**Background**
We are a small sheet-metal and tube shop that builds greenhouse machines to order for single growers. Spraying by hand between tall crop rows is slow and exposes people to the mist. Growers want an unmanned spraying cart that drives along the concrete aisle, runs into each row on the heating pipes, sprays both sides and backs out.

**Goals**
- A 300 litre class tank and a payload of 300 kg; mixes weigh up to 1.1 kg/L.
- Wet the crop from 0.8 to 2.4 m above the floor on both sides, at 15 bar and at least 11 L/min.
- Run at 0.9 m/s or more on the pipes, and at no more than 0.6 m/s in the aisle, where people walk.
- Turn into a row from an aisle 2.5 m wide.
- Stop within 1.5 m on wet pipes.
- Work a five-hour shift on one 24 V charge, with a quarter of it spent refilling.

**Constraints**
- Pipes: 50 mm diameter at 500 mm centres, up to 70 °C. Their ends and U-bend lie on the floor; along the row they lie up to 50 mm higher.
- The aisle has 30 mm magnetic guide tape.
- At most 800 mm wide in the row. It must pass under beams at 3.2 m.
- Filler no higher than 1.2 m; hand controls between 0.8 and 1.15 m.
- At most 400 kg empty, for the delivery van's tail lift.
- Wet, warm air with pesticide and fertiliser.
- 60 carts a year. Works cost at most €16,000 each, and at most €30,000 for all tooling.
- We have two welders and no press tools or moulding machines. Moulded pieces come from outside.

**Design reasoning**

**What the row and the aisle ask**

The cart weighs about 325 kg empty, so 625 kg or 6.1 kN full. It has three load cases: standing full on an uneven floor, running on two pipes, and climbing from one to the other. I also allow 2 kN, a third of the full weight, on one drive wheel that meets a hump.

At 1.1 kg/L, 300 kg of mix is only 273 L. A tank sized for about that weight would fall 30 L short of 300 L, so I made it 60 mm taller, and its float guards the weight.

**Turning in 2.5 m**

A steered axle with a 1.3 m wheelbase and 45° of lock turns on a 1.3 m radius. The body's outer side lies 1.65 m to one side of the turn's centre, and the nose ends 1.6 m to the other. That takes over 3.2 m of aisle.

Two driven wheels on a middle axle, with a castor at each corner, turn on the spot. The farthest bumper corner is 1,015 mm ahead and 355 mm out, so the cart sweeps a 2.15 m circle.

**One wheel for floor and pipe**

Separate rail drives would need two more gearmotors of 7.6 kg and their controllers, which would add cost and weight. Instead each drive wheel is stepped. A 250 mm rubber tyre runs on the floor outside the pipes, and a 160 mm rubber tread beside it runs on the pipe. The radii differ by 45 mm, so a 50 mm pipe lifts the tyre 5 mm clear.

Four flanged nylon wheels of 124 mm carry most of the full cart's weight on the pipes and steer it. They lift the frame so that the castors hang 2 mm clear. Two upright rollers at the nose meet the U-bend first and centre the cart within 6 mm.

At 120 rpm the tread gives π × 0.16 × 2 = 1.0 m/s. The tyre would give 1.57 m/s, too fast for the aisle. The safety relay therefore holds the wheels to 38 rpm, or 0.5 m/s, unless both rear sensors see a pipe.

**Keeping the drives on the ground**

With four castors, a rigid drive axle would lose grip in every hollow. Each drive rides on a 10 mm stainless swing arm, pivoted 300 mm ahead of the wheel, with a coil spring 405 mm from the pivot. The fitted spring gives 8.2 N/mm × 68 mm = 560 N, or 750 N at the wheel. The drive's own weight brings this to about 950 N. Travel is 15 mm each way. At 2 kN on the tyre, about 300 N m twists the arm to 113 MPa of shear, too near its yield of 121 MPa, so it must be thicker.

An in-line motor doesn't fit: motor, brake and encoder alone are 203 mm long, and there are 184 mm between arm and centre plane. A right-angle gearbox stands the motor upright.

**Torque and bearings**

- The motor gives 1.6 N m × 25 × 0.85 = 34 N m rated and 85 N m peak at the wheel.
- Rolling on the floor at a resistance of 0.03 takes 184 N, or 11.5 N m a wheel.
- I estimate 590 N to climb on to the pipes: 295 N × 0.125 m = 37 N m a wheel, for a moment. It needs a friction of about 0.3.
- A full turn from straight castors may take 55 N m a wheel, also an estimate.

The wheel has its own 30 mm shaft in two 6206 bearings, 60 mm apart, so the gearbox carries no wheel load. At 2 kN on the tyre the outer bearing takes 2 × 107 / 60 = 3.6 kN, well inside its rating.

**A frame from one tube**

All 37 members of the frame are 40 × 40 × 3 mm tube in 304 stainless, sawn, drilled in jigs where they need holes, and TIG welded. Painted mild steel would cost less, but fertiliser would get in at each drilled hole. One section keeps stock and jigs few for two welders. Threads in the tubes are rivet nuts, and sleeves are welded in where a bolt would crush a tube.

On uneven floor two castors may carry the 4.2 kN that the drives leave, 2.1 kN each if the weight is central. With the drives in a hollow and the weight toward the rear, one castor may reach its rating of 250 kg, so I size the frame for 2.5 kN. With the wheel trailing outward, the beam sees 2,500 N × 108 mm / 4,760 mm³ = 57 MPa at the leg.

Covers are 2 mm polished 304, laser-cut and mostly folded, so they need no press tools.

**A low tank**

A tank 1.0 m long would make a shorter cart, but for the same volume its lid would stand at about 1.32 m. At 1,344 mm long, the lid tops out at 1,140 mm. A sump lets it run dry.

A welded stainless tank would weigh about 50 kg and take welders' hours. Rotational moulding in polyethylene with a 5 mm wall gives about 15 kg from a mould that 60 a year can bear. Openings are routed afterwards. A galvanised cradle and strap hold the tank.

**The boom**

Eight stations, 300 mm apart from 640 to 2,740 mm, each carry two swivel nozzles on a 16 mm stainless pipe. Sixteen tips of 0.8 L/min take 12.8 L/min. A bought 20 L/min plunger pump leaves 7.2 L/min to stir the tank, and needs 20 / 60 × 1.5 = 0.5 kW of hydraulic power from its 750 W motor.

The mast is 30 × 30 × 2 mm galvanised tube. Unbraced, 100 N at its top bends it 81 mm. A brace from the tank strap meets it at 1,815 mm and stiffens it fore and aft. Sideways it stays a 2.43 m cantilever, at 130 MPa under that load. Stays would block the row, so the sway's effect on the spray and on the mast's life at its socket must be worked out before release.

**Energy, cables and hoses**

The pump draws 38 A × 25.6 V = 0.97 kW for 3.75 hours, or 3.6 kWh. I allow 0.22 kW for drives and controls, another 1.1 kWh. A 200 Ah lithium iron phosphate pack holds 5.1 kWh and weighs 44 kg. Lead-acid of equal energy, at 35 Wh/kg, would bring the cart to about 427 kg.

Electronics sit in a sealed tower at the rear, under a sloped console. Most long cables run in a duct along each side, with free loops at the sprung motors. Hoses bend at 70 mm radius or more. The suction hose has a loop that keeps the pump's shaking from the strainer.

**Building and servicing it**

1. Weld the frame; fit castors and rail wheels, with shims taking up the weld's scatter.
2. Build both drives on their common shaft on the bench and lift them in from below.
3. Fit battery, pump, tower, bumpers and valves.
4. Fit deck, cradle, tank and boom, then connect and test with water.
5. Close the skirts and side panels, then screw in the lifting eyes.

A hatch in the left panel reaches the strainer, suction valve and drain. A handle at the rear releases both brakes for pushing.

**Check against the brief**

The model that follows still has the pressure regulator, the isolator and the brake release too low. Their move, the thicker swing arms, the mast's sway and the other changes named below hold up its release, and so does the buyer's answer on the two valves.

- Payload 300 kg: held by the tank, 273 L × 1.1 = 300 kg, but not shown for the castors. A rear one may then be at its full rating, so stronger castors are needed. Tank volume: met, about 307 L to the brim. Without the added 60 mm it would be 270 L, as 0.06 m × 1.33 m × 0.47 m = 37 L. The control board reads the float and keeps the cart from setting off with over 273 L, or 300 kg of the heaviest mix, unless a lighter mix is set on the display.
- Crop 0.8 to 2.4 m: to be tested. Nozzles stand at 0.64 to 2.74 m, and up to 52 mm higher in the row, so the height is covered; the wetting isn't proved.
- 15 bar: met at the regulator, missed at the nozzles: pump and regulator end at 15 bar, and 2.3 m of height takes 0.25 bar. Both must be rated higher; the loss on the way to the nozzles is to be tested. 11 L/min: met, with 12.8 L/min at 15 bar to spare for that loss.
- Speed: met, 1.0 m/s on pipes and 0.5 m/s in the aisle.
- Turning: room met, 2.15 m. Turning torque is to be tested: 55 N m asks a friction of 55 / 0.125 / 950 = 0.46, more than a wet floor may give. The drives must then press harder.
- Stopping in 1.5 m: to be tested. At a friction of 0.15, 2 × 1,000 N × 0.15 = 300 N slows 625 kg in 1.05 m, plus 0.2 m of delay.
- Five hours at 24 V: to be tested; 4.7 of 5.1 kWh. Worn to 80%, the pack holds only 4.1 kWh and misses, so it must grow to about 230 Ah.
- Pipes and tape: dimensions met. The guide sensors ride 58 mm high to pass the U-bend, so they must be a long-range type. The castor forks pass the pipes by only 11 mm, and by about 5 mm when the cart has drifted against its flanges. Climbing on wet pipes, and the wheels' rubber and nylon at 70 °C, are to be tested. The rear rail wheels climb with the drives on the pipes, where a friction of 0.15 gives 300 N of the 590 N. The cart's speed must be shown to carry it over, or the 2 mm step made smaller.
- Width: met, 710 mm, and 765 mm while castors swing sideways in the aisle.
- Height: met, 2,854 mm on the floor and about 2,910 mm in the row.
- Filler: met, 1.14 m. Hand controls: met on the console, 0.95 to 1.02 m; missed by the pressure knob at 0.44 m, the two valves behind the hatch at 0.41 and 0.46 m, the isolator at 0.32 m and the brake release at 0.20 m. The regulator must move to the mast, and isolator and brake release to the tower, all between 0.8 and 1.15 m, with longer hoses and cables. The regulator's mount and hoses have to be worked out, and so has the way of the power and brake cables through the tower's sealed floor and past its wiring. I ask the buyer whether the two valves, which belong under the tank, may stay low.
- Empty mass: met by estimate, 325 kg; to be weighed. It may be lifted only empty. Someone may still hoist it full, so any two of the lifting lugs bear 663 kg, with 307 L of the heaviest mix, or 3.25 kN each. With the eye 68 mm out from the frame, a plain 10 mm lug would see 3,250 N × 68 mm / 1,333 mm³ = 166 MPa, too near the steel's yield of about 210 MPa, and the eye bolts' thread is too short for a much thicker lug. Two 5 mm ribs welded under each lug raise its section to 4,770 mm³ and bring this to 46 MPa. In the frame tube beside it I estimate 85 MPa.
- Wet air and chemicals: to be tested; stainless and plastics serve it. Fertiliser eats zinc and the bare aluminium of the drive wheels, so these need a coating; the heat in the fanless tower has to be worked out.
- Cost and tooling: not costed; both must be, and the welders' hours for 60 a year added up. Stepped wheels, one frame tube, folded covers and the rotational mould serve them.

Hard pushing on the pipes can unload the front rail wheels of an empty cart. By estimate that takes 1,160 N, so the drives are held to 850 N there.

design.py (build123d, millimetres) builds the pieces and their assembly, and ends with product, the parts list, where each made piece names the folder of its shop programs. Its other words: bodies: what moves as one, the first standing still; joins: how the copies of a body hold; joints: a tree, each at 0 in the pose drawn; stops: copies that meet at the end of a range; couples: gears, screws, belts and cables; rolls: how it runs on the floor; springs: their two ends; cables: drawn only; order: each copy with the way it comes from, and how far; show: about six seconds of the product at work; along: threaded on before the wire is fixed; carries: the load of its use; yearly: how many are made in a year; spec: the ratings, loads, sizes and flows of such a product; drives: what moves each axis; tools: tool points with their payload. Part 1 of 6:

FILE: design.py
"""Greenhouse rail spraying cart: 300 L class tank (about 307 L to the brim), two stepped drive wheels on sprung arms, one vertical boom.

+x is forward (the mast end), +y left; the origin lies on the floor under the drive axle.
"""

import functools
import math

from build123d import *


X, Y, Z = Vector(1, 0, 0), Vector(0, 1, 0), Vector(0, 0, 1)
SIDES = (1, -1)  # left, right
CUT = Mode.SUBTRACT
CLEAR = {3: 3.4, 4: 4.5, 5: 5.5, 6: 6.6, 8: 9, 10: 11, 12: 13, 20: 21}  # clearance holes of metric screws
PITCH = {3: 0.5, 4: 0.7, 5: 0.8, 6: 1, 8: 1.25, 10: 1.5, 12: 1.75, 16: 2, 20: 2.5}
G1, G12, G14 = 33.249, 20.955, 13.157  # ISO 228 pipe threads G1, G1/2, G1/4
PIPE_PITCH = {G1: 2.309, G12: 1.814, G14: 1.337}

# ---- Welded frame
TUBE, TUBE_WALL, TUBE_R = 40, 3, 5
FRAME_Y = 237  # outer face
RAIL_Y, INNER_Y = FRAME_Y - TUBE / 2, FRAME_Y - TUBE
SILL_X, SILL_Z = (-860, 768), 250  # ends, centre height
TOP_X, TOP_Z = (-750, 638), 540
SILL_TOP, TOP_UNDER, DECK_Z = SILL_Z + TUBE / 2, TOP_Z - TUBE / 2, TOP_Z + TUBE / 2
POST_X = (-635, -285, 170, 520)
MEMBER_HOLE_Y = 120
TOWER_ARM_X, TOWER_ARM_Z = (-885, POST_X[0] - TUBE / 2), TOP_UNDER - TUBE / 2
REAR_POST_X = SILL_X[0] + TUBE / 2
CRUSH_TUBE = (18, 13)  # welded through a tube where a bolt is drawn tight
RIVET_HOLE, RIVET_HEAD, RIVET_NECK, RIVET_L = 9, 12, 5, 13  # countersunk M6 rivet nuts, as set, carry every thread in a tube
KEY_HOLE = 16  # lets an M8 cap screw and its key through a tube's first wall
VENT = 5  # lets the air out of a tube that is welded shut
CASTOR_X, CASTOR_Y, CASTOR_H = (748, -766), 310, 110  # as far out as the skirts allow: the forks pass the pipes by 11 mm
CASTOR_PLATE, CASTOR_HOLES = (95, 70), [(sx * 37.5, sy * 22.5) for sx in SIDES for sy in SIDES]
CASTOR_WHEEL, CASTOR_TREAD, CASTOR_CROWN, CASTOR_TRAIL = 75, 32, 30, 35
# On the pipes the castors hang clear of the floor, and each centres itself on its plate. The plates are turned outward by this angle,
# so a castor that lands while the cart backs off the pipes swings away from them.
CASTOR_TOE = 5
PAD = (100, 70, 8)
BEAM_L, BEAM_Z = 680, CASTOR_H + PAD[2] + TUBE / 2
ARM_L, ARM_Y = 167, 205
BAR = (8, 690, 40)  # the flat bar behind each bumper
BAR_X = (CASTOR_X[0] + TUBE / 2 + ARM_L, CASTOR_X[1] - TUBE / 2 - ARM_L)  # inner faces
STUD_Y, EDGE_LEAD_Y, EDGE_LEAD_D = (-310, -250, -70, 70, 250, 310), 150, 10
EYE_X, EYE_Y = (385, -385), 305
LUG_W, LUG_T, LUG_Y = 80, 10, (207, 340)
LUG_RIB_T, LUG_RIB_X, LUG_RIB_H = 5, 27, (34, 8)  # thickness; from the eye, between its nut and the pivot's hanger; height at the sill and at the tip

# ---- Stepped drive wheels on 50 mm heating pipes at 500 mm centres
# The pipes' ends and their U-bend lie on the concrete; in the row they rest on supports, clear of the ground.
RAIL_PIPE, RAIL_GAUGE = 50, 500
RAIL_LIFT, TYRE_LIFT = 2, 5  # the pipes lift the frame with its castors, and the sprung tyres, by so much
RAIL_Z = RAIL_PIPE - RAIL_LIFT  # the underside of the four rail wheels
RAIL_PLAY = 6  # the drift to either side that the guide rollers allow
TYRE_D, TYRE_Y = 250, (286, 336)
AXLE_Z = TYRE_D / 2
RIM_D, DISH_D, WEB_Y = 220, 196, 318
TREAD_D, TREAD_T = TYRE_D - 2 * (RAIL_PIPE - TYRE_LIFT), 10  # rubber, to grip a wet pipe
RING_D, RING_BORE, RING_Y = TREAD_D - 2 * TREAD_T, 90, (220, TYRE_Y[0])
RING_PCD, RING_SCREWS, RING_THREAD = (RING_D + RING_BORE) / 2, 6, 24
SHAFT_D, SHAFT_COLLAR, SHAFT_TAIL, SHAFT_Y = 30, 38, 25, (100, WEB_Y - 1)
BEARING_SEAT, HUB_SEAT = SHAFT_D + 0.01, SHAFT_D - 0.02  # ground: k5 under the bearings, a slip fit in the hub
KEY_W, KEY_H, KEY_SUNK, KEY_RISE = 8, 7, 4, 3.3  # DIN 6885
HUB_KEY, GEAR_KEY = (296, 32), (140, 50)  # middle, length
DRIVE_BEARING = (30, 40, 62, 16)  # 6206: bore, inner ring, outside, width
DRIVE_BEARING_Y = (196, 256)
NOSE_Y = DRIVE_BEARING_Y[1] + DRIVE_BEARING[3]
HUB_SPACER = (SHAFT_COLLAR, SHAFT_D + 0.1, 6)  # outside, bore, length
HUB_Y = NOSE_Y + HUB_SPACER[2]
CARRIER_Y, CARRIER_STEM, CARRIER_BORE = (184, 194), 124, 72
HOUSING_FLANGE, HOUSING_BARREL, HOUSING_LIP, HOUSING_PCD = 120, 80, 52, 100
HOUSING_Y = (CARRIER_Y[1] - 5, CARRIER_Y[1] + 12, NOSE_Y + 3)  # spigot's end, flange's face, lip's face
CIRCLIP_SLOT = 2.15  # DIN 472
GEAR_RATIO, GEARBOX, MOTOR_D, MOTOR_L = 25, (110, 100, 125), 90, 140
MOTOR_Y, MOTOR_Z = CARRIER_Y[0] - GEARBOX[1] / 2, GEARBOX[2] - GEARBOX[0] / 2

# ---- Rail wheels
RAIL_AXLE_X, RAIL_AXLE_Z, ROLLER_BOSS = (575, -555), 110, 76  # the rear axle stands far back, to keep weight on the front one
ROLLER_D = 2 * (RAIL_AXLE_Z - RAIL_Z)
ROLLER_FLANGE, FLANGE_CONE = 180, 16  # a 60 degree cone: it gathers a pipe that is 20 mm off, and guides after 5.5 mm of drift
ROLLER_Y = (218, 270, 292, 330)  # inner face, flange from and to, outer face
ROLLER_BEARING = (25, 33.6, 52, 15)  # 6205
CORE_D, CORE_FLANGE, CORE_Y = 62, 94, (212, 290)  # the steel hub in the nylon
CORE_PCD, CORE_SCREWS, CORE_THREAD = 80, 6, 24
ROLLER_BEARING_Y, BEARING_FLOAT = (CORE_Y[0], CORE_Y[1] - ROLLER_BEARING[3]), 0.3  # the inner bearing stops short of its shoulder
RAIL_AXLE_D, RAIL_AXLE_END, CORE_BORE, SPACER_D = 32, CORE_Y[1] - 1, 46, 32
HANGER_T, HANGER_W, HANGER_BOLT_X = 10, 104, 35
SHIM_T, SHIM_H = 3, 28  # between each hanger and its sill; cut from 1 to 5 thick, and picked to suit the welded frame
END_WASHER_T = 5
CAP_T, CAP_PILOT, CAP_PCD, CAP_SEAT = 5, 3, 64, 52

# ---- Two guide rollers meet the corners of the U-bend first, and centre the nose before the castors reach the pipes
GUIDE_ROLLER_D, GUIDE_ROLLER_Z, GUIDE_STUD = 30, (16, 42), (12, 18)  # diameter; from and to; the stud's thread and its length
GUIDE_ROLLER_X, GUIDE_ROLLER_Y = 846, (RAIL_GAUGE + RAIL_PIPE + GUIDE_ROLLER_D) / 2 + RAIL_PLAY
OUTRIGGER_W, OUTRIGGER_T = 40, 10
ROLLER_POST_D, ROLLER_POST_Z, ROLLER_POST_THREAD = 25, (GUIDE_ROLLER_Z[1] + 2, BEAM_Z - TUBE / 2 - OUTRIGGER_T), 26

# ---- Suspension: each drive rides on a swing arm, 15 mm up and down at the wheel
PIVOT_X, PIVOT_Z, PIVOT_D = 300, RAIL_AXLE_Z, 30  # the shaft hangs in the same hangers as the rail axles
PIVOT_SHOULDER = FRAME_Y + SHIM_T
PIVOT_END = PIVOT_SHOULDER + HANGER_T - 1
BUSH_SEAT, BUSH_L, BUSH_FLANGE, BUSH_RIM, BUSH_PLAY = 34, 20, 42, 2, 0.2
BOSS_D, BOSS_BORE, BOSS_Y = 45, 32, (BUSH_RIM + BUSH_PLAY, PIVOT_SHOULDER - BUSH_RIM - BUSH_PLAY)
ROD_X, ROD_Y, ROD_GAP = -105, 146, 22  # the spring's rod, and the arm's travel along it to either stop
ROD_L, ROD_TAIL = 280, 17  # long enough for its upper nut to draw the spring up from its free length
SHELF, SHELF_HOLE = (72, 10), 34  # width and thickness; its underside lies at the pivot's height
SEAT_D, SEAT_T, SEAT_SPIGOT, SEAT_EDGE, SEAT_BORE = 62, 5, 46, 2, 20.5
CUP_Z, CUP_L, CUP_PILOT, CUP_BORE = PIVOT_Z + SHELF[1], 25, 8, 28
SILL_UNDER = SILL_Z - TUBE / 2
SEAT_L = SILL_UNDER - CUP_Z - CUP_L - ROD_GAP
# 8.2 N/mm and 560 N as fitted: with its own weight each drive presses 950 N on the floor and 1000 N on a pipe.
# The empty cart keeps 470 N on the front rail axle. It takes 1160 N at the treads to unload it; the brakes give 810 to 960 N, and the drives are held to 850 N on the pipes.
# Should it rear, the rear castors land when the front wheels have risen 9 mm of their flanges' 28.
# The full cart climbs on to the pipes with 590 N, which asks a friction of 0.28.
SPRING_D, SPRING_WIRE, SPRING_COILS, SPRING_FREE = 60, 5.5, 7, 168
SPRING_Z, SPRING_FITTED = CUP_Z + SEAT_T, SILL_UNDER - CUP_Z - 2 * SEAT_T
BUFFER_D, BUFFER_BORE, BUFFER_T, ROD_WASHER_T = 44, 20.5, 5, 4
BUFFER_Z = PIVOT_Z - ROD_GAP - BUFFER_T
ROD_SLEEVE = (20, 14, SILL_UNDER - BUFFER_Z)
CUP_RIM = Vector(PIVOT_X - ROD_X + SEAT_SPIGOT / 2 - SEAT_EDGE, CUP_Z + CUP_L - PIVOT_Z)
ARM_UP = math.degrees(math.asin((CUP_RIM.Y + ROD_GAP) / CUP_RIM.length) - math.atan2(CUP_RIM.Y, CUP_RIM.X))
ARM_DOWN = math.degrees(math.atan2(ROD_GAP, PIVOT_X - ROD_X + BUFFER_D / 2))

# ---- Polished covers
SHEET = 2
EDGE_BREAK = 0.3  # brushed on to the cut edges that a hand meets on large sheet pieces and the mast's socket; small pieces are tumbled
BODY_Y, SKIRT_Y = 245, 352
SKIRT_Z, SHOULDER_Z = 80, 290
SKIRT_REAR, SKIRT_UPSTAND, SKIRT_SCREW_Z = -864, 340, 322
SHOULDER_REAR = SKIRT_REAR + 2 * SHEET + 0.5  # the shoulder ends just short of the rear flange's bend
NOSE_X, NOSE_SLOPE, NOSE_L = 745, 31, 228
NOSE_END = BAR_X[0] + BAR[0] - 1
NOSE_SCREW_X = 690
NOTCH_X, NOTCH_Z, PORT_X, PORT_D, PORT_Z = (490, 695), 150, -385, 50, 117
WINDOW_W, WINDOW_Y = 100, 254
FRONT_X = TOP_X[1] + SHEET
PANEL_Z, PANEL_STEP, PANEL_SCREW_Z = (291, 540), (-755, 378), 390
PANEL_GAP = BODY_Y - SHEET - FRAME_Y
DECK_LIP, LIP_SCREW_Z = 20, 549
LIP_SCREW_X = [sum(TOP_X) / 2 + s * 660 for s in SIDES]
DECK_BOLT_X, DECK_BOLT_Y = [sum(TOP_X) / 2 + dx for dx in (-600, -200, 200, 600)], 222
HOSE_HOLE, BUMPER_LEAD = (105, -150), (55, -190)  # down the nose, across
GROMMET, GLAND_HOLE = (25, 19, 31, 27.5), 12.3  # hole, bore, rim, barb; for an M12 gland
REAR_PANEL_Z, REAR_SCREW_Z = 165, 330
ISOLATOR_AT, SOCKET_AT, MAIN_FUSE_AT = (-120, 322), (120, 322), (0, 322)  # y, z
RELEASE_AT, REAR_SONAR_AT, CHARGE_FUSE_AT = (-110, 198), (0, 198), (120, 198)
FRONT_SONAR_AT, SONAR_D = (120, 350), 30
HATCH_X, HATCH_Z, HATCH_LAP = (195, 488), (356, 506), 10  # in the left panel, before suction valve, strainer and drain cock
HATCH_PIN, HATCH_HINGE_Z, LATCH_AT = (HATCH_X[1] + 4, BODY_Y + SHEET + 5), (391, 471), (225, sum(HATCH_Z) / 2)

# ---- Console tower
TOWER_X, TOWER_Z, TOWER_RETURN = (-897, -748), (360, 880), 25
TOWER_SCREW_X = (-866, -768)
HEAD_X, HEAD_Y, HEAD_RIM, HEAD_LOW, HEAD_SLOPE = (TOWER_X[0] - SHEET, TOWER_X[1] + SHEET), BODY_Y + SHEET + 0.2, 862, 893, 26
HEAD_L = (HEAD_X[1] - HEAD_X[0]) / math.cos(math.radians(HEAD_SLOPE))
HEAD_SCREW_Y, HEAD_SCREW_Z = 230, 871
DESK_U, DESK_H = (3, 73), 76  # up the slope, square to it
DESK_MID, DESK_Y = sum(DESK_U) / 2, HEAD_Y - 2 * SHEET
DESK_TAB, DESK_TAB_AT = (14, 16), [(DESK_MID + s * 20, DESK_H - 13) for s in SIDES]
CONTROL_U, BUTTON_HOLE, BUTTON_NOTCH = 120, 22.3, (3.2, 13)  # IEC 60947-5-1
START_Y, STOP_Y, MODE_Y, KEY_Y, SPRAY_Y, BEACON_Y = -165, -100, -35, 30, 90, 175
JOYSTICK_Y, DISPLAY_Y, DISPLAY_CUT = 0, -130, (42, 92)
DOOR_X, DOOR_EDGE, DOOR_Z = -920, HEAD_X[0] - 1, (362, 890)
SEAL_W, SEAL_Y, SEAL_BITE = 15, 224, 0.5
HINGE_AT, HINGE_Z = (HEAD_X[0] + 1, BODY_Y + 5), (460, 780)
HINGE_SCREWS = (-10, 14, 12)  # door leaf and tower leaf from the pin, half pitch
LOCK_Y, LOCK_Z = -192, 620
LEVEL_LEAD = (0, 915)  # y, z in the head's front wall
AERIAL_AT, AERIAL, AERIAL_STUD = (-812, 838), (36, 85), (16, 16)  # x, z in the left wall, its ground plane; diameters and lengths
FLOOR_Z, FLOOR_LIP, FLOOR_TOP, BEAD = 394, 15, 576, 10  # the tower's floor laps inside its walls, and is sealed to them
ENTRY_X, ENTRY_Y = (-854, -814), 190  # the floor's slot for the cable entry
ENTRIES = {  # where each cable comes through it: x, y, diameter
    "plus": (-838, -120, 10), "minus": (-846, -68, 10), "pump plus": (-844, -6, 8), "pump minus": (-844, 6, 8),
    "left motor": (-844, 150, 9), "right motor": (-844, -160, 9), "left encoder": (-832, 105, 5), "right encoder": (-832, -105, 5),
    "left brake": (-836, 179, 4), "right brake": (-828, 179, 4), "front sonar": (-820, 170, 5),
    "rear guide": (-848, 66, 5), "rear edge": (-830, 80, 5), "rear sonar": (-839, 88, 5), "pilot": (-848, 96, 4),
    "release": (-848, 30, 4), "left rear rail": (-848, 130, 5), "right rear rail": (-848, 45, 5),
    **{lane: (-848 + 7 * (lane % 5), -185 + 7 * (lane // 5), 5) for lane in (1, 2, 3, 6, 7, 8, 9)},  # by its lane in the right-hand duct
    4: (-820, -171, 5),
}

# ---- Electrics in the tower
GEAR_PLATE_T, GEAR_PLATE_Y, GEAR_PLATE_Z = 3, 190, (400, 850)
STANDOFF_D, CLINCH = {3: 4.2, 5: 7.1}, {4: (5.4, 7.9, 2), 6: (8.7, 11, 4)}  # shank; shank, body, height
STANDOFF_L, STANDOFF_AT = 12, [(s * 172, z) for s in SIDES for z in (585, 832)]
GEAR_X = TOWER_X[1] - STANDOFF_L - GEAR_PLATE_T  # the face that carries the gear
GEAR = {  # width, height, depth, places (y, z)
    "Wheel drive": (90, 130, 45, [(135, 490), (-135, 490)]),
    "Pump controller": (100, 130, 50, [(0, 490)]),
    "Contactor": (70, 60, 75, [(-135, 640)]),
    "Fuse block": (80, 70, 35, [(-40, 640)]),
    "DC converter": (60, 70, 28, [(38, 640)]),
    "Safety relay": (90, 90, 100, [(120, 640)]),
    "Radio receiver": (60, 70, 25, [(110, 780)]),
}
GEAR_EAR = 7  # from a case to its screws
BOARD, BOARD_AT, BOARD_STANDOFF = (160, 100, 1.6), (-55, 775), 12
BOARD_HOLES = [(sx * 75, sy * 45) for sx in SIDES for sy in SIDES]
BOARD_PLUGS = {  # the middle of each socket, and its poles
    "left brake": (-60, -41, 2), "right brake": (-47, -41, 2), "safety": (-32, -41, 3), "valve": (-17, -41, 2), "pump": (-4, -41, 2),
    "drives": (11, -41, 3), "rear guide": (30, -41, 4), "front guide": (52, -41, 4),
    "beacon": (-61, 41, 2), "radio": (-44, 41, 4), "level": (-27, 41, 2), "joystick": (-10, 41, 4), "spray": (9, 41, 3), "mode": (26, 41, 3),
    "start": (41, 41, 2), "display": (58, 41, 4), "supply": (-71, -10, 2),
    "flow": (71, -30, 3), "left rail": (71, -15, 3), "right rail": (71, 0, 3), "left row": (71, 15, 3), "right row": (71, 30, 3),
}
# The pack holds eight cells of 174 x 54 x 207 on edge, in one row across the cart, with the protection board before their terminals.
BATTERY, BATTERY_X, SKID, SKID_EAR = (270, 460, 200), (POST_X[0] + POST_X[1]) / 2, (30, 386, 10), 16
BATTERY_BOLTS = [(sx * (BATTERY[0] + SKID_EAR) / 2, sy * 150) for sx in SIDES for sy in SIDES]
TRAY_T, TRAY_LIP = 3, 25
DUCT, DUCT_X, DUCT_Z = (20, 32), (-700, 560), 502

# ---- Tank, cradle and strap
CRADLE_T, CRADLE_X, CRADLE_H = 3, (-726, 634), 71
CRADLE_Z = DECK_Z + SHEET
TANK_Z, TANK_TOP, TANK_WALL = CRADLE_Z + CRADLE_T, 1100, 5
TANK_ROWS = ((236, TANK_Z), (243, 875), (202, TANK_TOP))  # half width, height
TANK_FOOT_X, TANK_TOP_X = (-718, 626), (-714, 610)
TANK_MID = sum(CRADLE_X) / 2
TANK_CORNER, TANK_KNEE, TANK_SHOULDER, TANK_HEEL = 45, 250, 36, 35
WAIST, WAIST_R = ((219, 876), (174, TANK_TOP)), 60  # y, z of the sunk panel on each flank; the blend along its border
WAIST_HALF, WAIST_BEVEL, WAIST_CORNER = (325, 410), (21, 11), 250  # its half lengths below and above; its border's slopes at the ends and below, and their blend
SUMP_X, SUMP_Y, SUMP_Z, SUMP_R, SUMP_RIM_R = (230, 570), (-30, 186), 535, 14, 10  # it straddles the mould's parting
OUTLET_AT, RETURN_AT, DRAIN_AT = (480, 138), (280, 30), (380, 80)
PORT_HOLE, PORT_FLANGE, PORT_L = 36, 60, 20  # the three bosses are spin-welded on from outside
FILLER_X, FILLER_D, LID_D, LID_H, LID_RING_PCD = -60, 156, 198, 38, 184
LEVEL_X, LEVEL_HOLE, LEVEL_PCD, LEVEL_FLANGE = -570, 36, 54, 68
TANK_NUT_HOLE, TANK_NUT_HEAD, TANK_NUT_RIM = 7.5, 11, 1.4  # slotted M5 rivet nuts; the flanges stop on their heads
FLANGE_Z, FOAM_T = TANK_TOP + TANK_NUT_RIM, 2  # the foam gaskets under them are squeezed by 30%
LOOP_X, LOOP_Z, LOOP_W, LOOP_OUT, LOOP_ROD = (-318, 212), 618, 115, 45, 8
LOOP_BEND = 1.5 * LOOP_ROD
STRAP_X, STRAP_W, STRAP_T, STRAP_FOOT, STRAP_KNEE, STRAP_TOP_Y = LOOP_X[1], 95, 3, 584, 853, 172
STRAP_SCREW, STRAP_SLOT = (25, 600), 16  # from the strap's middle and height; the slots take up the moulding's scatter
STRAP_HOLE, STRAP_HOLE_AT = 6, (-25, 0.3)  # from the strap's middle, and the share of the way up its flank
SADDLE_L, SADDLE_H = 320, 30
SADDLE_Z = TANK_TOP + STRAP_T

# ---- Mast and boom
MAST, MAST_WALL, MAST_R, MAST_Z = 30, 2, 3, (150, 2850)  # top
SOCKET, SOCKET_Z, MAST_BOLT_Z = 35, (BEAM_Z - TUBE / 2, 420), (195, 390)
MAST_X = SILL_X[1] + SOCKET / 2
BRACE, BRACE_FOOT, BRACE_ANGLE, BRACE_RUN, BRACE_HOLES = (40, 30), (197, 1145), 51, (-20, 792), (0, 715, 765)
LINK_T, LINK_W, LINK_Z = 4, 30, 1815
BOLT_SLEEVE, SLEEVE_HOLE = (12, 8.4, MAST), 12.5  # the M8 bolts of mast and brace clamp these, not the thin tubes
PIPE_D, PIPE_WALL, PIPE_X, PIPE_Z = 16, 1.5, 885, (600, 2810)
CLAMP_Z, CLAMP_PLATE, U_BOLT_DZ, CLAMP_SCREW_DX = (760, 1447, 2245), (752, 912, 50), 12, 13
STATION_FIRST, STATION_PITCH, STATION_PORT = 640, 300, 7
AIM = (10, 10, 15, 20, 35, 45, 45, 45)  # how far the heads of each station are turned up
STATION_Z = [STATION_FIRST + k * STATION_PITCH for k in range(len(AIM))]
HEAD_REACH = 50  # the right-hand swivel head sits ahead of the pipe, the left-hand one behind it
FEED_Z, FEED_TURN, FEED_REACH, FEED_PORT = 1078, -25, 55, 10
ELBOW_LEG = 20
COLLAR_SCREW = (16, -15, 6)  # between the halves of a nozzle unit: y, z, half width of the ears
HOSE_BORE, HOSE_D, SUCTION_BORE, SUCTION_D, BARB_L = 12, 18, 19, 26, 28
HOSE_BEND, SUCTION_BEND = 70, 75  # the tightest bends; the hoses bear 65 and 60

# ---- Pump and plumbing
MOUNT_X, MOUNT_Y, MOUNT_D, MOUNT_H = (215, 480), (-155, -35), 40, 30
PUMP_PLATE_X, PUMP_PLATE_Y, PUMP_PLATE_T = (193, 560), (-182, -8), 8
PUMP_FLOOR = SILL_TOP + MOUNT_H + PUMP_PLATE_T
PUMP_X, PUMP_Y, PUMP_H = 775, -95, 76  # the set's own origin; it stands with its head toward the rear
PUMP_Z = PUMP_FLOOR + PUMP_H
PUMP_FEET = [(x, s * 72) for x in (255, 355) for s in SIDES]
PUMP_BOLTS = [(PUMP_X - x, PUMP_Y - y) for x, y in PUMP_FEET]
SUCTION_Z, DRAIN_Z, ELBOW_REACH, STRAINER_L = 405, 460, 26, 76
BALL_VALVE_L, BALL_VALVE_X = 74, 327
STRAINER_X = BALL_VALVE_X - BALL_VALVE_L / 2
LUG_FACE, LUG_HOLES = (26, 32), [(STRAINER_L / 2 + s * 13, 36) for s in SIDES]  # the strainer's lug, from its axis
WIDE_WASHER = (18, 6.4, 1.6)  # ISO 7093
# Regulator, flow meter and spray valve lie in a row behind the front panel; knob and gauge stand out before it.
VALVE_W, PRESSURE_Z = 36, 440
BANK_X = FRONT_X - SHEET - VALVE_W / 2
REGULATOR_Y, REGULATOR_H, INLET_Y, KNOB_Y, RELIEF_Y, GAUGE_Y = (-8, 130), 44, 20, 55, 85, 105
VALVE_Y, VALVE_SCREW_Y, REGULATOR_SCREW_Y = (-65, -130), (-83, -112), (10, 122)

# ---- Bumpers and sensors
BUMPER, BUMPER_Z, EDGE = (72, 710, 48), 126, (16, 690, 30)
SENSOR_Z, SENSOR_REACH, GUIDE_SCREW_Y, RAIL_SENSOR_D = 88, 34, 55, 30
ROW_SENSOR, ROW_SENSOR_AT, ROW_SCREWS = (65, 38, 100), (209, 495), [(-29, -40), (-29, 10)]


# ======== Drawing aids

def put(at, way=Z, x=None):
    """The place whose origin is at and whose z axis points along way."""
    return Plane(origin=at, z_dir=way, x_dir=x).location


def polar(d, count, first=0):
    return [(d / 2 * math.cos(a), d / 2 * math.sin(a)) for a in (math.radians(first + 360 * k / count) for k in range(count))]


def both(half):
    return -half, half


def block(xs, ys, zs, mode=Mode.ADD):
    """A box between limits, in the part that is being built."""
    with Locations([tuple((a + b) / 2 for a, b in (xs, ys, zs))]):
        Box(*(abs(b - a) for a, b in (xs, ys, zs)), mode=mode)


def rod(at, way, d, length, mode=Mode.ADD):
    """A cylinder that starts at a point."""
    with Locations(put(at, way)):
        Cylinder(d / 2, length, align=(Align.CENTER, Align.CENTER, Align.MIN), mode=mode)


def holes(points, way, d, depth):
    """Flat-bottomed or through holes, drilled from these points along way."""
    with Locations(*[put(p, way) for p in points]):
        Cylinder(d / 2, depth, align=(Align.CENTER, Align.CENTER, Align.MIN), mode=CUT)


def outline(points, plane=Plane.XY, r=0):
    """A closed polygon as a sketch, its corners rounded by r."""
    with BuildSketch(plane) as sketch:
        with BuildLine():
            Polyline(*points, close=True)
        make_face()
        if r:
            fillet(sketch.vertices(), r)
    return sketch.sketch


def rounded(xs, ys, r, plane=Plane.XY):
    return outline([(xs[0], ys[0]), (xs[1], ys[0]), (xs[1], ys[1]), (xs[0], ys[1])], plane, r)


def hexagon(flats, plane):
    return outline(polar(flats / math.cos(math.pi / 6), 6), plane)


def ribbed(d, plane, ribs=12):
    """The section of a ribbed cap or knob."""
    with BuildSketch(plane) as sketch:
        Circle(d / 2)
        with PolarLocations(0.53 * d, ribs):
            Circle(0.85 * d / ribs, mode=CUT)
    return sketch.sketch


def turned(*points):
    """The half section through (diameter, z) points, to revolve about Z."""
    return outline([(d / 2, z) for d, z in points], Plane.XZ)


def folded(points, t, plane, r=None):
    """The section of a bent sheet: one face runs through the points, the metal lies to their left; inside radius r or t."""
    r, face = r or t, [Vector(*p) for p in points]
    ways = [(b - a).normalized() for a, b in zip(face, face[1:])]
    lefts = [Z.cross(w) for w in (ways[0], *ways, ways[-1])]
    back = [p + (a + b) * (t / (1 + a.dot(b))) for p, a, b in zip(face, lefts, lefts[1:])]
    with BuildSketch(plane) as sketch:
        with BuildLine():
            Polyline(*face, *back[::-1], close=True)
        make_face()
        for p, q, a, b in zip(face[1:], back[1:], ways, ways[1:]):
            inner, outer = (q, p) if a.cross(b).Z > 0 else (p, q)
            fillet(sketch.vertices().sort_by_distance(inner)[0], r)
            fillet(sketch.vertices().sort_by_distance(outer)[0], r + t)
    return sketch.sketch


def box_section(w, h, wall, r, plane):
    with BuildSketch(plane) as sketch:
        RectangleRounded(w, h, r)
        RectangleRounded(w - 2 * wall, h - 2 * wall, r - wall, mode=CUT)
    return sketch.sketch


def creased(part, edge):
    """Whether two faces meet at an angle along this edge."""
    a, b = (face.normal_at(edge @ 0.5) for face in part.faces() if edge in face.edges())
    return a.get_angle(b) > 1


def break_edges(sheet, t, size):
    """Chamfers the cut edges of a sheet that is being built, on both faces. With a size of 0 they stay as the laser leaves them."""
    corner = lambda edge: edge.geom_type == GeomType.LINE and math.isclose(edge.length, t, abs_tol=0.001)
    screw_hole = lambda edge: edge.is_closed and 2 * edge.radius < CLEAR[8]  # only deburred
    if size:
        chamfer([edge for edge in sheet.edges() if not corner(edge) and not screw_hole(edge) and creased(sheet.part, edge)], size)


def at_x(x):
    """Sketch plane in (y, z); it extrudes toward +x."""
    return Plane.YZ.offset(x)


def at_y(y):
    """Sketch plane in (x, z); it extrudes toward -y."""
    return Plane.XZ.offset(-y)


def at_z(z):
    return Plane.XY.offset(z)


def sloped(x, z, angle):
    """The plane through (x, 0, z) whose x axis rises by angle."""
    return Plane(origin=(x, 0, z), x_dir=X.rotate(Axis.Y, -angle), z_dir=Z.rotate(Axis.Y, -angle))


def across(plane, u):
    """The section plane at u along a sloped plane's x axis."""
    return Plane(origin=plane.from_local_coords((u, 0, 0)), x_dir=Y, z_dir=plane.x_dir)


NOSE = sloped(NOSE_X, SHOULDER_Z, -NOSE_SLOPE)
CONSOLE = sloped(HEAD_X[0], HEAD_LOW, HEAD_SLOPE)
BRACE_LINE = sloped(*BRACE_FOOT, BRACE_ANGLE)


# ======== Frame: square tube, each piece along its own x axis

def frame_tube(x0, x1, nuts=(), through=(), one_wall=()):
    """nuts: (point on a wall, way in), for a rivet nut; through both walls, or one_wall: (point, way, diameter)."""
    with BuildPart() as tube:
        extrude(box_section(TUBE, TUBE, TUBE_WALL, TUBE_R, at_x(x0)), x1 - x0)
        for at, way in nuts:
            with Locations(put(at, -way)):
                CounterSinkHole(RIVET_HOLE / 2, RIVET_HEAD / 2, TUBE_WALL, 90)
        for at, way, d in through:
            holes([at], way, d, TUBE)
        for at, way, d in one_wall:
            holes([at], way, d, TUBE_WALL)
        if any(d == CRUSH_HOLE for at, way, d in through):  # the crush tubes' welds are dressed flush
            rims = tube.edges().filter_by(GeomType.CIRCLE).filter_by(lambda e: abs(2 * e.radius - CRUSH_HOLE) < 0.01)
            chamfer([e for e in rims if math.hypot(e.arc_center.Y, e.arc_center.Z) > FACE - 1], WELD_CHAMFER)
    return tube.part


FACE, CRUSH_HOLE, WELD_CHAMFER = TUBE / 2, CRUSH_TUBE[0] + 0.2, 2
POST_L, POST_Z = TOP_UNDER - SILL_TOP, (TOP_UNDER + SILL_TOP) / 2
TUBE_HOLES = {  # x0, x1, nuts, through, one wall
    "sill": (*SILL_X, [((NOSE_SCREW_X, 0, FACE), -Z)], [((x + s * HANGER_BOLT_X, -FACE, 0), Y, CRUSH_HOLE) for x in (*RAIL_AXLE_X, PIVOT_X) for s in SIDES]),
    "top_rail": (*both((TOP_X[1] - TOP_X[0]) / 2), [((x - sum(TOP_X) / 2, DECK_BOLT_Y - RAIL_Y, FACE), -Z) for x in DECK_BOLT_X]
                 + [((x - sum(TOP_X) / 2, FACE, LIP_SCREW_Z - TOP_Z), -Y) for x in LIP_SCREW_X]),
    "post": (*both(POST_L / 2), [((z - POST_Z, 0, FACE), -Z) for z in (SKIRT_SCREW_Z, PANEL_SCREW_Z)] + [((DUCT_Z - POST_Z, 0, -FACE), Z)]),
    "cross_member": (*both(INNER_Y), [((s * MEMBER_HOLE_Y, 0, FACE), -Z) for s in SIDES]),
    "rod_member": (*both(INNER_Y), [], [((s * ROD_Y, 0, FACE), -Z, CRUSH_HOLE) for s in SIDES]),
    "pump_member": (*both(INNER_Y), [], [], [((y, 0, w * FACE), -w * Z, d) for y in MOUNT_Y for w, d in ((1, CLEAR[8]), (-1, KEY_HOLE))]),
    "tower_arm": (*TOWER_ARM_X, [((x, FACE, 0), -Y) for x in TOWER_SCREW_X]),
    "rear_post": (0, TOWER_ARM_Z - FACE - SILL_TOP, [((REAR_SCREW_Z - SILL_TOP, 0, FACE), -Z)]),
    "castor_leg": (0, SILL_Z - BEAM_Z - TUBE, [], [(((SILL_Z - BEAM_Z - TUBE) / 2, 0, FACE), -Z, VENT)]),
    "castor_beam": both(BEAM_L / 2),
    "bumper_arm": (0, ARM_L, [], [((ARM_L / 2, 0, FACE), -Z, VENT)]),
}


def make_sill():
    return frame_tube(*TUBE_HOLES["sill"])


def make_top_rail():
    return frame_tube(*TUBE_HOLES["top_rail"])


def make_post():
    return frame_tube(*TUBE_HOLES["post"])


def make_cross_member():
    return frame_tube(*TUBE_HOLES["cross_member"])


def make_rod_member():
    return frame_tube(*TUBE_HOLES["rod_member"])


def make_pump_member():
    return frame_tube(*TUBE_HOLES["pump_member"])


def make_tower_arm():
    return frame_tube(*TUBE_HOLES["tower_arm"])


def make_rear_post():
    return frame_tube(*TUBE_HOLES["rear_post"])


def make_castor_leg():
    return frame_tube(*TUBE_HOLES["castor_leg"])


def make_castor_beam():
    return frame_tube(*TUBE_HOLES["castor_beam"])


def make_bumper_arm():
    return frame_tube(*TUBE_HOLES["bumper_arm"])


def make_crush_tube():
    return sleeve(*CRUSH_TUBE, TUBE)


def make_castor_pad():
    with BuildPart() as pad:
        extrude(rounded(both(PAD[0] / 2), both(PAD[1] / 2), 8), PAD[2], dir=Z)
        holes(CASTOR_HOLES, Z, 8, PAD[2])  # M8
    return pad.part


def make_lifting_lug():
    """Built about the eye bolt; the sill lies toward -y. The cart is lifted empty, but any two lugs bear it with a full tank."""
    with BuildPart() as lug:
        extrude(rounded(both(LUG_W / 2), (LUG_Y[0] - EYE_Y, LUG_Y[1] - EYE_Y), 10), LUG_T, dir=Z)
        holes([(0, 0)], Z, CLEAR[20], LUG_T)
    return lug.part


def make_lug_rib():
    """It stands under the lug, on the sill's outer face; y = 0 is the eye bolt's axis."""
    root, tip, (deep, low) = FRAME_Y - EYE_Y, LUG_Y[1] - EYE_Y - 10, LUG_RIB_H
    with BuildPart() as rib:
        extrude(outline([(root, 0), (root, -deep), (tip, -low), (tip, 0)], at_x(-LUG_RIB_T / 2)), LUG_RIB_T, dir=X)
    return rib.part


def make_bumper_bar():
    with BuildPart() as bar:
        block((0, BAR[0]), both(BAR[1] / 2), both(BAR[2] / 2))
        holes([(0, y, 0) for y in STUD_Y], X, CLEAR[6], BAR[0])
        holes([(0, EDGE_LEAD_Y, 0)], X, EDGE_LEAD_D, BAR[0])
    return bar.part


def make_outrigger():
    """Built about the guide roller; it is welded under a bumper arm, which lies toward -y."""
    with BuildPart() as plate:
        extrude(rounded(both(OUTRIGGER_W / 2), (ARM_Y - FACE - GUIDE_ROLLER_Y, OUTRIGGER_W / 2), 8), OUTRIGGER_T, dir=Z)
    return plate.part


def make_roller_post():
    with BuildPart() as post:
        rod((0, 0, 0), Z, ROLLER_POST_D, ROLLER_POST_Z[1] - ROLLER_POST_Z[0])
        holes([(0, 0)], Z, GUIDE_STUD[0], ROLLER_POST_THREAD)  # M12
    return post.part


def make_mast_socket():
    with BuildPart() as socket:
        extrude(box_section(SOCKET, SOCKET, MAST_WALL, MAST_R, at_z(SOCKET_Z[0])), SOCKET_Z[1] - SOCKET_Z[0])
        chamfer(socket.edges().filter_by(Plane.XY), EDGE_BREAK)
        holes([(-SOCKET / 2, 0, z) for z in MAST_BOLT_Z], X, CLEAR[8], SOCKET)
    return socket.part


# ======== Drive carrier and suspension

def make_carrier_plate(edge_break=EDGE_BREAK):
    """The swing arm, built about the axle; it fits either side."""
    stem, level, tail, (inside, outside) = CARRIER_STEM / 2, PIVOT_Z - AXLE_Z, ROD_X - SHELF[0] / 2 - 8, CARRIER_Y
    corners = [(tail, level - 25), (-40, -stem), (60, -stem), (PIVOT_X + 40, level - 38), (PIVOT_X + 40, level + 38), (60, stem), (-40, stem), (tail, level + 35)]
    with BuildPart() as plate:
        extrude(outline(corners, at_y(outside), 15), outside - inside, dir=-Y)
        break_edges(plate, outside - inside, edge_break)
        holes([(0, inside, 0)], Y, CARRIER_BORE, outside - inside)
        holes([(x, inside, z) for x, z in polar(HOUSING_PCD, 4, 45)], Y, CLEAR[8], outside - inside)
        holes([(PIVOT_X, inside, level)], Y, BOSS_D + 0.3, outside - inside)
    return plate.part


def make_spring_shelf():
    """Built about the spring's rod; the arm lies toward +y."""
    half, back = SHELF[0] / 2, CARRIER_Y[0] - ROD_Y
    with BuildPart() as shelf:
        extrude(outline([(-half, -half), (half, -half), (half, back), (-half, back)]), SHELF[1], dir=Z)
        fillet(shelf.edges().filter_by(Axis.Z).group_by(Axis.Y)[0], 15)
        holes([(0, 0)], Z, SHELF_HOLE, SHELF[1])
    return shelf.part


SEAT_DEEP = BUSH_L - BUSH_RIM + 1
BOSS_INSIDE = [(BUSH_SEAT + 1, BOSS_Y[0]), (BUSH_SEAT, BOSS_Y[0] + 0.5), (BUSH_SEAT, BOSS_Y[0] + SEAT_DEEP), (BOSS_BORE, BOSS_Y[0] + SEAT_DEEP)]
BOSS_INSIDE += [(d, sum(BOSS_Y) - z) for d, z in BOSS_INSIDE[::-1]]


def make_pivot_boss():
    """z is the distance from the centre plane. Its two bushes, far apart, take the wheel's overhang."""
    with BuildPart() as boss:
        revolve(turned((BOSS_D, BOSS_Y[1]), (BOSS_D, BOSS_Y[0]), *BOSS_INSIDE), Axis.Z)
    return boss.part


PIVOT_JOURNAL = PIVOT_D - 0.06
PIVOT_OUTSIDE = [(PIVOT_JOURNAL, PIVOT_SHOULDER - 0.5), (PIVOT_JOURNAL - 1, PIVOT_SHOULDER), (ROLLER_BEARING[0] - 0.01, PIVOT_SHOULDER),
                 (ROLLER_BEARING[0] - 0.01, PIVOT_END - 1), (ROLLER_BEARING[0] - 2, PIVOT_END)]


def make_pivot_shaft():
    with BuildPart() as shaft:
        revolve(turned((0, -PIVOT_END), *[(d, -z) for d, z in PIVOT_OUTSIDE[::-1]], *PIVOT_OUTSIDE, (0, PIVOT_END)), Axis.Z)
        for s in SIDES:
            holes([(0, 0, s * PIVOT_END)], -s * Z, 10, END_THREAD)  # M10
    return shaft.part


def seat_outside(length):
    return [(SEAT_D, 0), (SEAT_D, SEAT_T), (SEAT_SPIGOT, SEAT_T), (SEAT_SPIGOT, length - SEAT_EDGE), (SEAT_SPIGOT - 2 * SEAT_EDGE, length)]


def make_spring_seat():
    """It lies under the frame; its spigot is the arm's upper stop."""
    with BuildPart() as seat:
        revolve(turned((SEAT_BORE, 0), *seat_outside(SEAT_L), (SEAT_BORE, SEAT_L)), Axis.Z)
    return seat.part


CUP_UNDER = [(SHELF_HOLE - 2.5, -CUP_PILOT), (SHELF_HOLE - 0.5, 1 - CUP_PILOT), (SHELF_HOLE - 0.5, 0)]


def make_spring_cup():
    """It sits in the shelf, and clears the rod's sleeve as the arm swings."""
    with BuildPart() as cup:
        revolve(turned((CUP_BORE, -CUP_PILOT), *CUP_UNDER, *seat_outside(CUP_L), (CUP_BORE, CUP_L)), Axis.Z)
    return cup.part


def make_spring_sleeve():
    return sleeve(*ROD_SLEEVE)


def make_spring():
    """The room that the coil takes as fitted"""
    with BuildPart() as spring:
        rod((0, 0, 0), Z, SPRING_D, SPRING_FITTED)
        holes([(0, 0)], Z, SPRING_D - 2 * SPRING_WIRE, SPRING_FITTED)
    return spring.part


def make_rebound_buffer():
    with BuildPart() as buffer:
        rod((0, 0, 0), Z, BUFFER_D, BUFFER_T)
        holes([(0, 0)], Z, BUFFER_BORE, BUFFER_T)
    return buffer.part


# ======== Drive wheel; z is the distance from the cart's centre plane

def chamfered(d, z, toward, way=1, c=0.5):
    """Two profile points that break the edge at (d, z); toward: the way along z into the piece; way: 1 outside, -1 in a bore."""
    return [(d - 2 * c * way, z), (d, z + c * toward)][::toward]


HOUSING_OUTSIDE = [*chamfered(CARRIER_BORE - 0.03, HOUSING_Y[0], 1), (CARRIER_BORE - 0.03, CARRIER_Y[1]), (HOUSING_FLANGE, CARRIER_Y[1]), (HOUSING_FLANGE, HOUSING_Y[1]),
                   (HOUSING_BARREL, HOUSING_Y[1]), *chamfered(HOUSING_BARREL, HOUSING_Y[2], -1, c=1)]
HOUSING_INSIDE = [*chamfered(DRIVE_BEARING[2], HOUSING_Y[0], 1, -1), (DRIVE_BEARING[2], NOSE_Y), (HOUSING_LIP, NOSE_Y), (HOUSING_LIP, HOUSING_Y[2])]


def make_bearing_housing():
    with BuildPart() as housing:
        revolve(turned(*HOUSING_OUTSIDE, *HOUSING_INSIDE[::-1]), Axis.Z)
        holes([(0, 0, DRIVE_BEARING_Y[0])], -Z, INTERNAL_CIRCLIP_GROOVE, CIRCLIP_SLOT)
        holes([(x, y, CARRIER_Y[1]) for x, y in polar(HOUSING_PCD, 4, 45)], Z, CLEAR[8], HOUSING_Y[1] - CARRIER_Y[1])
    return housing.part


COLLAR_Y = (DRIVE_BEARING_Y[0] + DRIVE_BEARING[3], DRIVE_BEARING_Y[1])
HOUSING_SLEEVE = (DRIVE_BEARING[2] - 0.2, 54, COLLAR_Y[1] - COLLAR_Y[0])
SHAFT_OUTSIDE = [*chamfered(SHAFT_TAIL - 0.02, SHAFT_Y[0], 1, c=1), (SHAFT_TAIL - 0.02, CARRIER_Y[1] - 2), *chamfered(BEARING_SEAT, CARRIER_Y[1] - 2, 1, c=1),
                 (BEARING_SEAT, COLLAR_Y[0]), (SHAFT_COLLAR, COLLAR_Y[0]), (SHAFT_COLLAR, COLLAR_Y[1]), (BEARING_SEAT, COLLAR_Y[1]),
                 (BEARING_SEAT, NOSE_Y), (HUB_SEAT, NOSE_Y), *chamfered(HUB_SEAT, SHAFT_Y[1], -1, c=1)]
END_THREAD = 28


def make_drive_shaft():
    with BuildPart() as shaft:
        revolve(turned((0, SHAFT_Y[0]), *SHAFT_OUTSIDE, (0, SHAFT_Y[1])), Axis.Z)
        for d, (middle, length) in ((SHAFT_D, HUB_KEY), (SHAFT_TAIL, GEAR_KEY)):
            with BuildSketch(at_x(d / 2 - KEY_SUNK)):
                with Locations((0, middle)):
                    SlotOverall(length, KEY_W, rotation=90)
            extrude(amount=KEY_H, mode=CUT)
        holes([(0, 0, SHAFT_Y[1])], -Z, 10, END_THREAD)  # M10
    return shaft.part


HUB_OUTSIDE = [*chamfered(RING_BORE - 0.1, HUB_Y, 1), (RING_BORE - 0.1, TYRE_Y[0]), (RIM_D, TYRE_Y[0]), (RIM_D, TYRE_Y[1])]
HUB_INSIDE = [*chamfered(SHAFT_D, HUB_Y, 1, -1), (SHAFT_D, WEB_Y), (DISH_D - 16, WEB_Y), (DISH_D, WEB_Y + 8), *chamfered(DISH_D, TYRE_Y[1], -1, -1)]
RING_HOLES = polar(RING_PCD, RING_SCREWS, 30)


def make_wheel_hub():
    with BuildPart() as hub:
        revolve(turned(*HUB_OUTSIDE, *HUB_INSIDE[::-1]), Axis.Z)
        block((0, SHAFT_D / 2 + KEY_RISE), both(KEY_W / 2), (HUB_Y, WEB_Y), CUT)
        holes([(x, y, WEB_Y) for x, y in RING_HOLES], -Z, CLEAR[8], WEB_Y - TYRE_Y[0])
    return hub.part


def make_hub_spacer():
    """The end bolt clamps the hub on the bearing's inner ring through this ring; the key ends short of it."""
    return sleeve(*HUB_SPACER)


def make_tyre():
    with BuildPart() as tyre:
        revolve(turned((RIM_D, TYRE_Y[0]), (TYRE_D, TYRE_Y[0]), (TYRE_D, TYRE_Y[1]), (RIM_D, TYRE_Y[1])), Axis.Z)
        fillet(tyre.edges().filter_by(GeomType.CIRCLE).group_by(SortBy.RADIUS)[-1], 5)
    return tyre.part


RING_OUTSIDE = [(RING_D, RING_Y[0]), (RING_D, RING_Y[1])]
RING_INSIDE = [(RING_BORE, RING_Y[0]), *chamfered(RING_BORE, RING_Y[1], -1, -1)]


def make_rail_ring():
    with BuildPart() as ring:
        revolve(turned(*RING_OUTSIDE, *RING_INSIDE[::-1]), Axis.Z)
        holes([(x, y, RING_Y[1]) for x, y in RING_HOLES], -Z, 8, RING_THREAD)  # M8
    return ring.part


def make_rail_tread():
    with BuildPart() as tread:
        revolve(turned((RING_D, RING_Y[0]), (TREAD_D, RING_Y[0]), (TREAD_D, RING_Y[1]), (RING_D, RING_Y[1])), Axis.Z)
        fillet(tread.edges().filter_by(GeomType.CIRCLE).group_by(SortBy.RADIUS)[-1], 3)
    return tread.part


# ======== Rail wheels; z is the distance from the centre plane

HANGER_Y = INNER_Y - SHIM_T - HANGER_T
AXLE_OUTSIDE = [(RAIL_AXLE_D, HANGER_Y), (ROLLER_BEARING[0] - 0.01, HANGER_Y), *chamfered(ROLLER_BEARING[0] - 0.01, RAIL_AXLE_END, -1, c=1)]


def make_rail_axle():
    with BuildPart() as axle:
        revolve(turned((0, -RAIL_AXLE_END), *[(d, -z) for d, z in AXLE_OUTSIDE[::-1]], *AXLE_OUTSIDE, (0, RAIL_AXLE_END)), Axis.Z)
        for s in SIDES:
            holes([(0, 0, s * RAIL_AXLE_END)], -s * Z, 10, END_THREAD)  # M10
    return axle.part


def make_axle_hanger():
    """Built about the axle, y up."""
    bolts, half = SILL_Z - RAIL_AXLE_Z, HANGER_W / 2
    with BuildPart() as hanger:
        extrude(outline([(-28, -28), (28, -28), (half, bolts - 25), (half, bolts + 18), (-half, bolts + 18), (-half, bolts - 25)], r=12), HANGER_T, dir=Z)
        holes([(0, 0)], Z, ROLLER_BEARING[0], HANGER_T)
        holes([(s * HANGER_BOLT_X, bolts) for s in SIDES], Z, CLEAR[12], HANGER_T)
    return hanger.part

def make_hanger_shim():
    """Built between its two bolts; it fills the gap that is gauged once the hanger is in place."""
    with BuildPart() as shim:
        with BuildSketch():
            RectangleRounded(HANGER_W, SHIM_H, 3)
            with Locations(*[(s * HANGER_BOLT_X, 0) for s in SIDES]):
                Circle(CLEAR[12] / 2, mode=CUT)
        extrude(amount=SHIM_T)
    return shim.part


SPACER_BORE = ROLLER_BEARING[0] + 0.3
AXLE_SPACER_L, BEARING_SPACER_L = ROLLER_BEARING_Y[0] - HANGER_Y - HANGER_T, ROLLER_BEARING_Y[1] - ROLLER_BEARING_Y[0] - ROLLER_BEARING[3]


def sleeve(d, bore, length):
    with BuildPart() as part:
        rod((0, 0, 0), Z, d, length)
        holes([(0, 0)], Z, bore, length)
    return part.part


def make_axle_spacer():
    return sleeve(SPACER_D, SPACER_BORE, AXLE_SPACER_L)


def make_bearing_spacer():
    return sleeve(SPACER_D, SPACER_BORE, BEARING_SPACER_L)


def make_housing_sleeve():
    """It keeps the outer rings of the drive bearings apart."""
    return sleeve(*HOUSING_SLEEVE)


CORE_SEAT = ROLLER_BEARING[2] - 0.01  # M7: the outer rings turn under load, and stay tight on a hot pipe
CORE_SHOULDERS = (ROLLER_BEARING_Y[0] + ROLLER_BEARING[3] + BEARING_FLOAT, ROLLER_BEARING_Y[1])
CORE_OUTSIDE = [*chamfered(CORE_FLANGE, CORE_Y[0], 1), (CORE_FLANGE, ROLLER_Y[0]), (CORE_D, ROLLER_Y[0]), *chamfered(CORE_D, CORE_Y[1], -1, c=1)]
CORE_INSIDE = [*chamfered(CORE_SEAT, CORE_Y[0], 1, -1), (CORE_SEAT, CORE_SHOULDERS[0]), *[(CORE_BORE, z) for z in CORE_SHOULDERS], (CORE_SEAT, CORE_SHOULDERS[1]),
               *chamfered(CORE_SEAT, CORE_Y[1], -1, -1)]
CORE_HOLES = polar(CORE_PCD, CORE_SCREWS)


def make_rail_hub():
    """It holds both bearings; the nylon wheel is pressed on its barrel and screwed to its flange."""
    with BuildPart() as hub:
        revolve(turned(*CORE_OUTSIDE, *CORE_INSIDE[::-1]), Axis.Z)
        holes([(x, y, CORE_Y[0]) for x, y in CORE_HOLES], Z, CLEAR[6], ROLLER_Y[0] - CORE_Y[0])
    return hub.part


ROLLER_SEAT, ROLLER_STEP = CORE_D - 0.1, CORE_Y[1] + 1  # the nylon is free to grow along the barrel
ROLLER_OUTSIDE = [*chamfered(ROLLER_D, ROLLER_Y[0], 1, c=2), (ROLLER_D, ROLLER_Y[1]), (ROLLER_FLANGE, ROLLER_Y[1] + FLANGE_CONE), (ROLLER_FLANGE, ROLLER_Y[2]),
                  (ROLLER_BOSS, ROLLER_Y[2]), (ROLLER_BOSS, ROLLER_Y[3])]
ROLLER_INSIDE = [*chamfered(ROLLER_SEAT, ROLLER_Y[0], 1, -1, c=1), (ROLLER_SEAT, ROLLER_STEP), (CAP_SEAT, ROLLER_STEP), *chamfered(CAP_SEAT, ROLLER_Y[3], -1, -1)]
CAP_HOLES, CAP_THREAD = polar(CAP_PCD, 4, 45), 14


def make_rail_wheel():
    with BuildPart() as wheel:
        revolve(turned(*ROLLER_OUTSIDE, *ROLLER_INSIDE[::-1]), Axis.Z)
        holes([(x, y, ROLLER_Y[3]) for x, y in CAP_HOLES], -Z, 5, CAP_THREAD)  # M5
        holes([(x, y, ROLLER_Y[0]) for x, y in CORE_HOLES], Z, 6, CORE_THREAD)  # M6
    return wheel.part


CAP_OUTSIDE = [*chamfered(CAP_SEAT - 0.2, -CAP_PILOT, 1), (CAP_SEAT - 0.2, 0), (ROLLER_BOSS, 0), *chamfered(ROLLER_BOSS, CAP_T, -1)]


def make_hub_cap():
    with BuildPart() as cap:
        revolve(turned((0, -CAP_PILOT), *CAP_OUTSIDE, (0, CAP_T)), Axis.Z)
        holes(CAP_HOLES, Z, CLEAR[5], CAP_T)
    return cap.part


# ======== Trays and brackets

def make_battery_tray(edge_break=EDGE_BREAK):
    half, wide = (POST_X[1] - POST_X[0]) / 2, INNER_Y - 3
    with BuildPart() as tray:
        end = half + FACE + 3
        extrude(folded([(-end, TRAY_LIP), (-end, 0), (end, 0), (end, TRAY_LIP)], TRAY_T, at_y(wide)), 2 * wide, dir=-Y)
        extrude(rounded(both(90), both(130), 20), TRAY_T, dir=Z, mode=CUT)
        break_edges(tray, TRAY_T, edge_break)
        holes([(sx * half, sy * MEMBER_HOLE_Y) for sx in SIDES for sy in SIDES], Z, CLEAR[6], TRAY_T)
        holes(BATTERY_BOLTS, Z, CLINCH[6][0], TRAY_T)
    return tray.part


def make_pump_plate():
    with BuildPart() as plate:
        extrude(rounded(PUMP_PLATE_X, PUMP_PLATE_Y, 12), PUMP_PLATE_T, dir=Z)
        holes([(x, y) for x in MOUNT_X for y in MOUNT_Y], Z, CLEAR[8], PUMP_PLATE_T)
        holes(PUMP_BOLTS, Z, 8, PUMP_PLATE_T)  # M8
    return plate.part


STRAINER_BOLTS = [(STRAINER_X - x, OUTLET_AT[1] - LUG_FACE[1], SUCTION_Z + z) for x, z in LUG_HOLES]


def make_strainer_bracket():
    """An angle that stands on the frame and carries strainer and suction valve, so that the tank's boss doesn't."""
    (_, y, z), heel = STRAINER_BOLTS[0], MOUNT_X[0] - 15
    with BuildPart() as bracket:
        extrude(folded([(STRAINER_X - 13, y), (heel, y), (heel, y - 33)], TRAY_T, at_z(SILL_TOP)), z + 12 - SILL_TOP, dir=Z)
        holes(STRAINER_BOLTS, -Y, CLINCH[6][0], TRAY_T)
    return bracket.part


def sensor_bracket(ys, studs, feet, d):
    """An angle on the bumper bar's inner face, x = 0, with its foot toward -x."""
    with BuildPart() as bracket:
        extrude(folded([(-SENSOR_REACH - 24, SENSOR_Z), (0, SENSOR_Z), (0, BEAM_Z + 14)], SHEET, at_y(ys[1])), ys[1] - ys[0], dir=-Y)
        holes([(0, y, BEAM_Z) for y in studs], -X, CLEAR[6], SHEET)
        holes([(-SENSOR_REACH, y, SENSOR_Z) for y in feet], Z, d, SHEET)
    return bracket.part


def make_guide_bracket():
    return sensor_bracket(both(90), STUD_Y[2:4], both(GUIDE_SCREW_Y), CLEAR[5])
